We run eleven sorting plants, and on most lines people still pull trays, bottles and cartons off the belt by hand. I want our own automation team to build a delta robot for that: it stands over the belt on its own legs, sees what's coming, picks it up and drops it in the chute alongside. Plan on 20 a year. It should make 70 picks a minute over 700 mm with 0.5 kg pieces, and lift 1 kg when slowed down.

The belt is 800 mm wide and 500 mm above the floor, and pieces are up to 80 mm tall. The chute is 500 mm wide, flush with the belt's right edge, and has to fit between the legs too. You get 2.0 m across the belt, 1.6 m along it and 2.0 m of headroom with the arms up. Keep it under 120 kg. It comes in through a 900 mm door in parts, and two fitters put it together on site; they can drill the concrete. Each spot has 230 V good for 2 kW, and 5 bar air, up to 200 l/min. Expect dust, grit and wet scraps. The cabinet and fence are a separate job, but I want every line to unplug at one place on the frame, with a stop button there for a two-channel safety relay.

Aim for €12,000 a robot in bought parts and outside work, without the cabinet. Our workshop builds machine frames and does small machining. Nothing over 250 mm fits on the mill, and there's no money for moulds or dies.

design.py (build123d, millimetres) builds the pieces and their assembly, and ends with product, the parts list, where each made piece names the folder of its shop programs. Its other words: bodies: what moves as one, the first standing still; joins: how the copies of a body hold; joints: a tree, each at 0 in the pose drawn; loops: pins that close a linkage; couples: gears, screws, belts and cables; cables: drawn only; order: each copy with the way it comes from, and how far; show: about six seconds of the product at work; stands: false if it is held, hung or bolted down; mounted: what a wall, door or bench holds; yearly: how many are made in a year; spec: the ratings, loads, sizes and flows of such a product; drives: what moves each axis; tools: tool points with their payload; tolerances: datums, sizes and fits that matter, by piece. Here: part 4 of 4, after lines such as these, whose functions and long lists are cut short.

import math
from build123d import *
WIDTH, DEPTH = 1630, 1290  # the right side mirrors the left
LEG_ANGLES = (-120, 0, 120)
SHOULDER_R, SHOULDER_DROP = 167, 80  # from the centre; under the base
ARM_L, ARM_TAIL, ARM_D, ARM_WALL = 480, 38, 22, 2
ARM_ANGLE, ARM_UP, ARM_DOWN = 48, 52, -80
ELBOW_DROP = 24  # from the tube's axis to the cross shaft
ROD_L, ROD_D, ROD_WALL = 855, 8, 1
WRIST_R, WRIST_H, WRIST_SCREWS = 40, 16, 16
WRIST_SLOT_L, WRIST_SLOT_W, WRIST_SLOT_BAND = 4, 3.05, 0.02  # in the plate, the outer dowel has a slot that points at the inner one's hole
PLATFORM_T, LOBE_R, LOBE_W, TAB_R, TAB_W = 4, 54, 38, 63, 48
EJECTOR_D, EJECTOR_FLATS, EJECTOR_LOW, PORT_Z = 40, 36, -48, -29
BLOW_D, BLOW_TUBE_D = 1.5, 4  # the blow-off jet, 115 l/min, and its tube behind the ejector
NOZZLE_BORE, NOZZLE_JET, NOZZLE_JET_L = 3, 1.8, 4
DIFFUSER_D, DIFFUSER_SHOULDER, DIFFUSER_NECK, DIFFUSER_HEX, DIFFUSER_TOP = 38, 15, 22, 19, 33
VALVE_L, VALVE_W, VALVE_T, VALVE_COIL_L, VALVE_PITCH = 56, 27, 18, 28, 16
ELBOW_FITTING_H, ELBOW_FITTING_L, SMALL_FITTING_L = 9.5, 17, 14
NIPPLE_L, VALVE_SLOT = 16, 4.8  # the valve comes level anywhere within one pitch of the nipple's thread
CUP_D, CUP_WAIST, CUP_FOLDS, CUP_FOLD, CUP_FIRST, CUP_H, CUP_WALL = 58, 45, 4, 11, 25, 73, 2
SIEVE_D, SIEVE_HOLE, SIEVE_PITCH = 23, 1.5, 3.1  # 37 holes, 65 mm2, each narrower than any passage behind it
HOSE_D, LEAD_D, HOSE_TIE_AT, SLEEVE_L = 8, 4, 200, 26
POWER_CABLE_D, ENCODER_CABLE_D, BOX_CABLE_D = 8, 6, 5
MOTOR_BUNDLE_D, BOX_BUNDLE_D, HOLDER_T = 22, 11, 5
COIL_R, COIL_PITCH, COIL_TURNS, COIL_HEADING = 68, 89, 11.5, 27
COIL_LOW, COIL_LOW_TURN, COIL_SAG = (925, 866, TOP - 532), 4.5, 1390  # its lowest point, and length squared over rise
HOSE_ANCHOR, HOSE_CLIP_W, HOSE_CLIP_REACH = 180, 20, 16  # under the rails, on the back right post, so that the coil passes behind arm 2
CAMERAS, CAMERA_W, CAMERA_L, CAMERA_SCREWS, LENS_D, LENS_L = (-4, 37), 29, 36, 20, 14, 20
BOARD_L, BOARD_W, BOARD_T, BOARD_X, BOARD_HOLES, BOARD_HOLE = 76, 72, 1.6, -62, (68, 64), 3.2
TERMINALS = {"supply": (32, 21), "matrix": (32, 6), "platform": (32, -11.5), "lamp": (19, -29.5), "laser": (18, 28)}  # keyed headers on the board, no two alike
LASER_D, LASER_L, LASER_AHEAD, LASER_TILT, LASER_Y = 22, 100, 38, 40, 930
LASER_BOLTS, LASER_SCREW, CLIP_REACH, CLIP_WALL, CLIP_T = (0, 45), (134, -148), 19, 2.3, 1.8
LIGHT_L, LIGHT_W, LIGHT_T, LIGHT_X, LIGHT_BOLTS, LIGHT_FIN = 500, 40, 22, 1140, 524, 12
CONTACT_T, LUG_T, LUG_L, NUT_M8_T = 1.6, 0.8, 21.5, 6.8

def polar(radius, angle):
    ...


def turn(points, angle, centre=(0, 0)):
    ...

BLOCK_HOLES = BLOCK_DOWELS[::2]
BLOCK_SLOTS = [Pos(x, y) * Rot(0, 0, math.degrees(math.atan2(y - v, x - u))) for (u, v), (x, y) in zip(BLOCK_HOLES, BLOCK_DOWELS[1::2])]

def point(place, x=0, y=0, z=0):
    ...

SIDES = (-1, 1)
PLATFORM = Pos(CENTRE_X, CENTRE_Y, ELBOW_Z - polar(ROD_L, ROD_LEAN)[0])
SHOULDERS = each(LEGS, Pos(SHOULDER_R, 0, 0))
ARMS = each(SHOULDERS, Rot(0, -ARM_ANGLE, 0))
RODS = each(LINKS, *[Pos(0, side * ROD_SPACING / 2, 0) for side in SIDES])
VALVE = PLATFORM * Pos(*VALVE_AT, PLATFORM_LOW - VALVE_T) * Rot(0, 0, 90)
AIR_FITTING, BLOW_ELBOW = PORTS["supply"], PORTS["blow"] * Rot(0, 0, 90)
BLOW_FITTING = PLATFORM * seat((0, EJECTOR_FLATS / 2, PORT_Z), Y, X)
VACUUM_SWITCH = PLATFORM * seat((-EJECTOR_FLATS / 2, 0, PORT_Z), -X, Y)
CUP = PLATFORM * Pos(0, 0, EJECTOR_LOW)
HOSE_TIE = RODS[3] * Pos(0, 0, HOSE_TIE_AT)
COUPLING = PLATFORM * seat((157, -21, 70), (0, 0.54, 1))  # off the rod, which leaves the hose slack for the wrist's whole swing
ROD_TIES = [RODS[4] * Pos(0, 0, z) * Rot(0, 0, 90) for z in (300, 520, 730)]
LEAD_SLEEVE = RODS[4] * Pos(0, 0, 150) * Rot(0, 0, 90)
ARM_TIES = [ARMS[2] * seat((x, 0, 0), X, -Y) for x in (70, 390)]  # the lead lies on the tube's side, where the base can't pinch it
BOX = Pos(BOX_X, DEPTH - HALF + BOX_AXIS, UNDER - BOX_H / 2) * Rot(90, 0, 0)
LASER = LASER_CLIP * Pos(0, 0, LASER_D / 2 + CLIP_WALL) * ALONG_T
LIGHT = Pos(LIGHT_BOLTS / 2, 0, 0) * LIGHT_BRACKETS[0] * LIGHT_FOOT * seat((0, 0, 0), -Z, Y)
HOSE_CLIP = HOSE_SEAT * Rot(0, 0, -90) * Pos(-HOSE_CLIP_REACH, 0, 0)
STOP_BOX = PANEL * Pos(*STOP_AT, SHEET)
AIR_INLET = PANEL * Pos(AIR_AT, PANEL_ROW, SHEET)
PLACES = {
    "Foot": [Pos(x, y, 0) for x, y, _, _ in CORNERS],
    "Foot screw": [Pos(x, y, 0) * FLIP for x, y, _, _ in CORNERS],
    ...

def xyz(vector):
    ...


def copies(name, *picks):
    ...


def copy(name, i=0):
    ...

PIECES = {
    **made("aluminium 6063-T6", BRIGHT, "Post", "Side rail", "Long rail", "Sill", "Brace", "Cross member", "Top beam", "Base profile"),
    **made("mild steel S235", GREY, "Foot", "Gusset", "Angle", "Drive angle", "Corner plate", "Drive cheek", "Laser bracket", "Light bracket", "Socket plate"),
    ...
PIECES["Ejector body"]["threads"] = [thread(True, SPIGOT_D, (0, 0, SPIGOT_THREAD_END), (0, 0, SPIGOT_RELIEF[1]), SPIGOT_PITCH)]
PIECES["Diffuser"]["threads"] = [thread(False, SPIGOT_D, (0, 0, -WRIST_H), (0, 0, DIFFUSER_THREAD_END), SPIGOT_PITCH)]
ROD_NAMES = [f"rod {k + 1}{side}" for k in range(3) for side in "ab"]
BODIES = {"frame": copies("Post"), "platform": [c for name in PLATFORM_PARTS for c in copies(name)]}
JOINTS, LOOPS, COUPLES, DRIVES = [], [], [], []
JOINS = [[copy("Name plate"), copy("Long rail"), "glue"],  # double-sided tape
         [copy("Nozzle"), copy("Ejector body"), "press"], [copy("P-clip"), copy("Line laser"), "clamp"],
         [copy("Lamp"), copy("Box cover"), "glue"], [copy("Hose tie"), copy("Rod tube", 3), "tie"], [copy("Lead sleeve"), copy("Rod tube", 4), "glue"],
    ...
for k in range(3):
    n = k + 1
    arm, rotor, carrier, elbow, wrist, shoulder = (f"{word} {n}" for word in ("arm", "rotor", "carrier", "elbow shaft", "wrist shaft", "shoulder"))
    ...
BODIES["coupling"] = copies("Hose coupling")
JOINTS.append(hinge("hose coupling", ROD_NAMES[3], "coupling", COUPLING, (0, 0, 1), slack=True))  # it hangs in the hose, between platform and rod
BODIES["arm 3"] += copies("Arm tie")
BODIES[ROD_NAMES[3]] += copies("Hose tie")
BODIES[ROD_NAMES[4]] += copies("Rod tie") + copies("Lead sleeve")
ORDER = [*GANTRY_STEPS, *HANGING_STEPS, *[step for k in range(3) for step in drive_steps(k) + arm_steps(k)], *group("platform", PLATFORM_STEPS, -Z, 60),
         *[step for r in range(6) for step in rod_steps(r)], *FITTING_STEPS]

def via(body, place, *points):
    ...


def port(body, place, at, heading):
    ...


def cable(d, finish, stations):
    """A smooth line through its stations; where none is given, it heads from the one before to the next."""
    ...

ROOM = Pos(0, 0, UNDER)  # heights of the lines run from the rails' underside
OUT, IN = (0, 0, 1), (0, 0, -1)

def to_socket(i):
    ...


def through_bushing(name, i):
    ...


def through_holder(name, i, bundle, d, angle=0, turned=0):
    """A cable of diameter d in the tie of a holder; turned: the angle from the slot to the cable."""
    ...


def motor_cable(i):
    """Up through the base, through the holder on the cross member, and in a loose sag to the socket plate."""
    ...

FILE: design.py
def coil_station(step):
    """The coiled hose, a quarter turn a step, hangs in a shallow bow."""
    def at(turns):
        along = COIL_PITCH * (turns - COIL_LOW_TURN)
        centre = Pos(COIL_LOW) * Rot(0, 0, COIL_HEADING) * Pos(along, 0, along ** 2 / COIL_SAG) * Rot(0, -math.degrees(math.atan(2 * along / COIL_SAG)), 0)
        return point(centre, 0, *polar(COIL_R, 90 + 360 * turns))
    return "frame", at(step / 4), at(step / 4 + 0.01) - at(step / 4 - 0.01)


def box_cable(i):
    """Out of the box's back, and along the top of the back rail."""
    x, y, lane = PLACES["Cable bushing"][i].position.X, DEPTH - 30 + 8 * i, (1, 2, 0)[i]
    return cable(BOX_CABLE_D, "black rubber", BOX_ENDS[i] + through_bushing("Cable bushing", i) + via("frame", ROOM, (x + 6, DEPTH + 24, 4), (x + 35, DEPTH + 12, 46), (x + 95, y, 58))
                 + through_holder("Box cable holder", 0, BOX_BUNDLE_D, BOX_CABLE_D, 210 - 120 * i) + via("frame", ROOM, (1402, y, 60), (1490 + 8 * i, 1180, 56), (1500 + 8 * i, 800 + 15 * lane, 66))
                 + to_socket(7 + lane))


def platform_lead():
    """From the box along the frame, then along arm 3 and a rod to the valve, with a loop of slack at shoulder, elbow and wrist."""
    holders = [through_holder("Lead holder", i, LEAD_D, LEAD_D) for i in range(3)]
    arm_ties = [port("arm 3", tie, (ON_ARM, 0, 0), OUT) for tie in ARM_TIES]
    return cable(LEAD_D, "#d8503c rubber",
                 port("frame", BOARD, (*TERMINALS["platform"], HEADER_H), OUT) + via("frame", BOX, (-27, -5, 34), (-10, 5, 39), (48, 5, 39), (74, -20, 39)) + through_bushing("Lead bushing", 1)
                 + via("frame", ROOM, (1022, 1235, -100), (1046, 1215, -152), (990, 1215, -165), (913, 1215, -168), (856, 1212, -125), (850, 1212, -25), (836, 1214, 12))
                 + holders[0] + via("frame", ROOM, (720, 1215, 8), (650, 1160, -10)) + holders[1] + via("frame", ROOM, (570, 1005, -22)) + holders[2]
                 + via("frame", SHOULDERS[2], (58, -68, 82), (45, -75, 30), (16, -66, 2)) + via("arm 3", ARMS[2], (20, -44, 8), (44, -19, 2)) + arm_ties[0] + arm_ties[1]
                 + via("arm 3", ARMS[2], (420, -24, 7), (427, -69, 13), (421, -104, -9), (397, -85, -28)) + via(LEAD_ROD, RODS[4], (-13, -2, 765))
                 + [s for tie in (*reversed(ROD_TIES), LEAD_SLEEVE * Pos(0, 0, -SLEEVE_L / 2)) for s in port(LEAD_ROD, tie, (ON_ROD, 0, 0), IN)]
                 + via("platform", PLATFORM, (-12, 54, 62), (-27, 24, 30), (0, 16, 19), (26, 38, 18), (40, 72, 13), (50, 98, 0), (50, 94, -22))
                 + port("platform", VALVE, (VALVE_L / 2 + VALVE_COIL_L + 4, 2, VALVE_T / 2), (-1, 0, 0)))


BOARD, HEADER_H = PLACES["Sensor board"][0] * Pos(0, 0, BOARD_T), 7
BOX_ENDS = [*[port("frame", PLACES["Camera"][i], (0, CAMERA_L / 2, CAMERA_W / 2), (0, 1, 0)) + via("frame", BOX, (CAMERAS[i] + 7, 12, 49), (CAMERAS[i] + 24, 33, 34)) for i in range(2)],
            port("frame", BOARD, (*TERMINALS["supply"], HEADER_H), OUT) + via("frame", BOX, (-14, 19, 31), (45, 15, 31), (80, 16, 28))]
HOSE_ROD, LEAD_ROD = ROD_NAMES[3], ROD_NAMES[4]
ON_ROD, ON_ARM = (ROD_D + LEAD_D) / 2, (ARM_D + LEAD_D) / 2

# Electrics. The cabinet stands apart, with the isolator, the 10 A breaker and the drives; the fence round the cell and its door switches go to it too.
# Every line ends on the socket plate. The short wires in the plugs, and the plugs on cameras and board, are not drawn
#   230 V, 3 x 3 A rated and 3 x 6.5 A peak, from the three servo drives, which limit it: power inlets A to C, cable 4 x 0.75 + 2 x 0.5 mm2 to each motor.
#   Earth: the fourth core of that cable to each motor's housing; the cabinet's own wire between the two nuts of the earth stud, 2.5 mm2 from there
#       to the right rail, and on to every profile and bracket: each screw's head bears on bare steel, and its ribbed hammer nut bites through the oxide.
#   24 V, 3 x 0.3 A, from each drive's brake output: the pair in that cable, to the motor's spring brake.
#   5 V, 3 x 0.15 A, from each drive's encoder input: encoder inlets A to C, shielded cable to each encoder, which counts its turns without power.
#   24 V, two channels of 50 mA, from the safety relay, which takes the torque off the drives and lets the brakes fall: stop inlet, to the button in its box.
#   24 V, 0.6 A, from the cabinet's supply through a 2 A fuse, with the RS-485 pair: board inlet, to the sensor board and its own 1 A fuse.
#       The board switches either of the valve's coils (24 V, 0.13 A) through the red lead along arm 3, and reads the vacuum switch, looped from the valve's plug, through it too;
#       its 5 V converter feeds its controller, the matrix (0.2 A), the lamp and the line laser (0.1 A), each on a lead of its own.
#   24 V, 1.5 A, from the cabinet's supply through a 2 A fuse: light inlet, to the light bar.
#   48 V PoE, 2 x 0.07 A, from the vision computer: camera sockets 1 and 2, to the cameras.
#   Air, 5 bar: air inlet, coiled hose, coupling, valve, which is shut at rest. One coil feeds the ejector's nozzle, 165 l/min; the other the blow-off,
#       which throws the item and clears the sieve at every release. A vacuum with nothing picked means a blocked sieve, and is answered by a longer blow.
#       While the valve feeds the nozzle it joins the blow-off to that side's exhaust, which is plugged so that no air gets into the vacuum.
CABLES = [
    *[motor_cable(i) for i in range(6)],
    *[box_cable(i) for i in range(3)],
    cable(BOX_CABLE_D, "black rubber", [s for z in (-15, 24) for s in port("frame", PLACES["Stop gland"][0], (0, 0, z), OUT)]
          + via("frame", STOP_BOX, (-10, 82, -15), (-32, 62, -62), (-47, 26, -82)) + to_socket(6)),
    cable(4.5, "black rubber", port("frame", LIGHT, (LIGHT_L / 2, 10, 12), (1, 0, 0)) + via("frame", ROOM, (1460, 1128, 14), (1530, 1050, 50), (1535, 880, 80), (1545, 790, 86)) + to_socket(10)),
    cable(3.6, "#7fb52a plastic", port("frame", PLACES["Earth lug"][0], (LUG_L - 4, 0, 2), (1, 0, 0)) + port("frame", PLACES["Earth lug"][1], (LUG_L - 4, 0, 2), (-1, 0, 0))),
    cable(LEAD_D, "black rubber", port("frame", BOARD, (*TERMINALS["laser"], HEADER_H), OUT) + via("frame", BOX, (-31, 30, 41)) + through_bushing("Lead bushing", 0)
          + via("frame", ROOM, (860, 1219, 25), (874, 1198, -8), (872, 1195, -85), (790, 1160, -125), (725, 1060, -85), (700, 1012, -46), (674, 1012, -42)) + port("frame", LASER, (0, 0, LASER_AHEAD - LASER_L), OUT)),
    cable(4, "grey rubber", port("frame", BOARD, (*TERMINALS["matrix"], HEADER_H), OUT) + via("frame", BOX, (-16, 8, 29), (40, 7, 29), (72, 9, 33)) + port("frame", PLACES["Matrix board"][0], (0, 0, -BOARD_T), OUT)),
    *[cable(1.2, colour, port("frame", BOARD, (TERMINALS["lamp"][0] + side, TERMINALS["lamp"][1], 0), OUT)
            + via("frame", BOX, (-40 + side, -12, 44), (-22, 21 + side, 53), (40, 25 + side, 54), (64, 28 + side, 45))
            + port("frame", PLACES["Lamp"][0], (side * 1.27, 0, -4), OUT)) for side, colour in zip(SIDES, ("black rubber", "blue rubber"))],
    platform_lead(),
    cable(LEAD_D, "black rubber", port("platform", VALVE, (VALVE_L / 2 + VALVE_COIL_L - 6, VALVE_W / 2 - 0.5, VALVE_T / 2), (0, 1, 0)) + via("platform", PLATFORM, (-16, 56, -30), (-50, 20, -30))
          + port("platform", VACUUM_SWITCH, (0, 0, 15), IN)),
    cable(BLOW_TUBE_D, "black plastic", [s for x in (-10, 2) for s in port("platform", BLOW_ELBOW, (ELBOW_FITTING_L + x, 0, ELBOW_FITTING_H), (1, 0, 0))] + via("platform", PLATFORM, (12, 47, PORT_Z))
          + [s for z in (3, -10) for s in port("platform", BLOW_FITTING, (0, 0, SMALL_FITTING_L + z), IN)]),
    cable(HOSE_D, "#ff8a1e plastic", port("platform", AIR_FITTING, (0, 0, 4), OUT) + port("platform", AIR_FITTING, (0, 0, 24), OUT) + via("platform", PLATFORM, (128, -30, -18))
          + port("coupling", COUPLING, (0, 0, -49), OUT) + port("coupling", COUPLING, (0, 0, 49), OUT) + port(HOSE_ROD, HOSE_TIE, ((ROD_D + HOSE_D) / 2, 0, 0), OUT)
          + via(HOSE_ROD, HOSE_TIE, (16, -12, 24)) + [coil_station(step) for step in range(1, round(4 * COIL_TURNS) + 1)] + via("frame", ROOM, (1575, 1228, -245))
          + [s for y in (-HOSE_CLIP_W, HOSE_CLIP_W) for s in port("frame", HOSE_CLIP, (0, y, HOSE_D / 2 + CLIP_WALL), (0, 1, 0))] + via("frame", ROOM, (1598, 1195, -60))
          + through_holder("Hose holder", 0, HOSE_D, HOSE_D) + via("frame", ROOM, (1585, 960, -14), (1515, 860, 22))
          + port("frame", AIR_INLET, (0, 0, -70), OUT) + port("frame", AIR_INLET, (0, 0, -4), OUT)),
]


# ---------------------------------------------------------------- show

def reach(x, y, drop):
    arm, bend = math.hypot(ARM_L, ELBOW_DROP), math.degrees(math.atan2(ELBOW_DROP, ARM_L))
    turns = {}
    for k, angle in enumerate(LEG_ANGLES):
        (u, t), = turn([(x, y)], -angle)
        u += WRIST_R - SHOULDER_R
        span = math.hypot(u, drop)
        lift = math.atan2(-drop, u) + math.acos((arm ** 2 + span ** 2 + t ** 2 - ROD_L ** 2) / (2 * arm * span))
        turns[f"shoulder {k + 1}"] = round(math.degrees(lift) + bend - ARM_ANGLE, 1)
    return turns


PICKS = [(330, 60, 680), (330, 60, 800), (330, 60, 680), (-290, 200, 660), (150, -120, 680), (150, -120, 800), (150, -120, 680), (420, -320, 690)]
SHOW = [{"light": True, "seconds": 0.3}, *[{"move": reach(*pick), "seconds": 0.6} for pick in PICKS], {"move": {drive["joint"]: 0 for drive in DRIVES}, "seconds": 0.9}]

EXHAUST = xyz(point(PLATFORM, z=DIFFUSER_TOP - 1))

product = {
    "name": "Waste-sorting delta robot",
    "yearly": 20,
    "pieces": PIECES,
    "bodies": BODIES,
    "joins": JOINS,
    "joints": JOINTS,
    "loops": LOOPS,
    "couples": COUPLES,
    "drives": DRIVES,
    "tools": [{"on": copy("Cup fitting"), "at": xyz(point(CUP, z=-CUP_H)), "payload_kg": 1}],
    "cables": CABLES,
    "order": ORDER,
    "show": SHOW,
    "tolerances": {"Platform plate": {"datums": [[WRIST_R, 0, PLATFORM_T], *[xyz((x, y, PLATFORM_T / 2)) for x, y in BLOCK_HOLES[:2]]],
                                      "features": [{"at": xyz(point(slot, 0, side * WRIST_SLOT_W / 2, PLATFORM_T / 2)), "place": WRIST_SLOT_BAND} for slot in BLOCK_SLOTS for side in SIDES]}},
    "stands": False,
    "mounted": copies("Foot"),
    "spec": {"grams": 112000,
             "volts": 230, "watts": 2000,
             "flows": [{"of": "air", "bar": 5, "in": xyz(point(PLACES["Nipple"][0], z=NIPPLE_L / 2)), "out": EXHAUST, "bore": NOZZLE_JET},
                       {"of": "air", "in": xyz(point(CUP, z=-CUP_H / 2)), "out": EXHAUST, "bore": SIEVE_HOLE},
                       {"of": "air", "in": xyz(point(BLOW_FITTING)), "out": xyz(point(CUP, z=-CUP_H / 2)), "bore": BLOW_D}]},
}
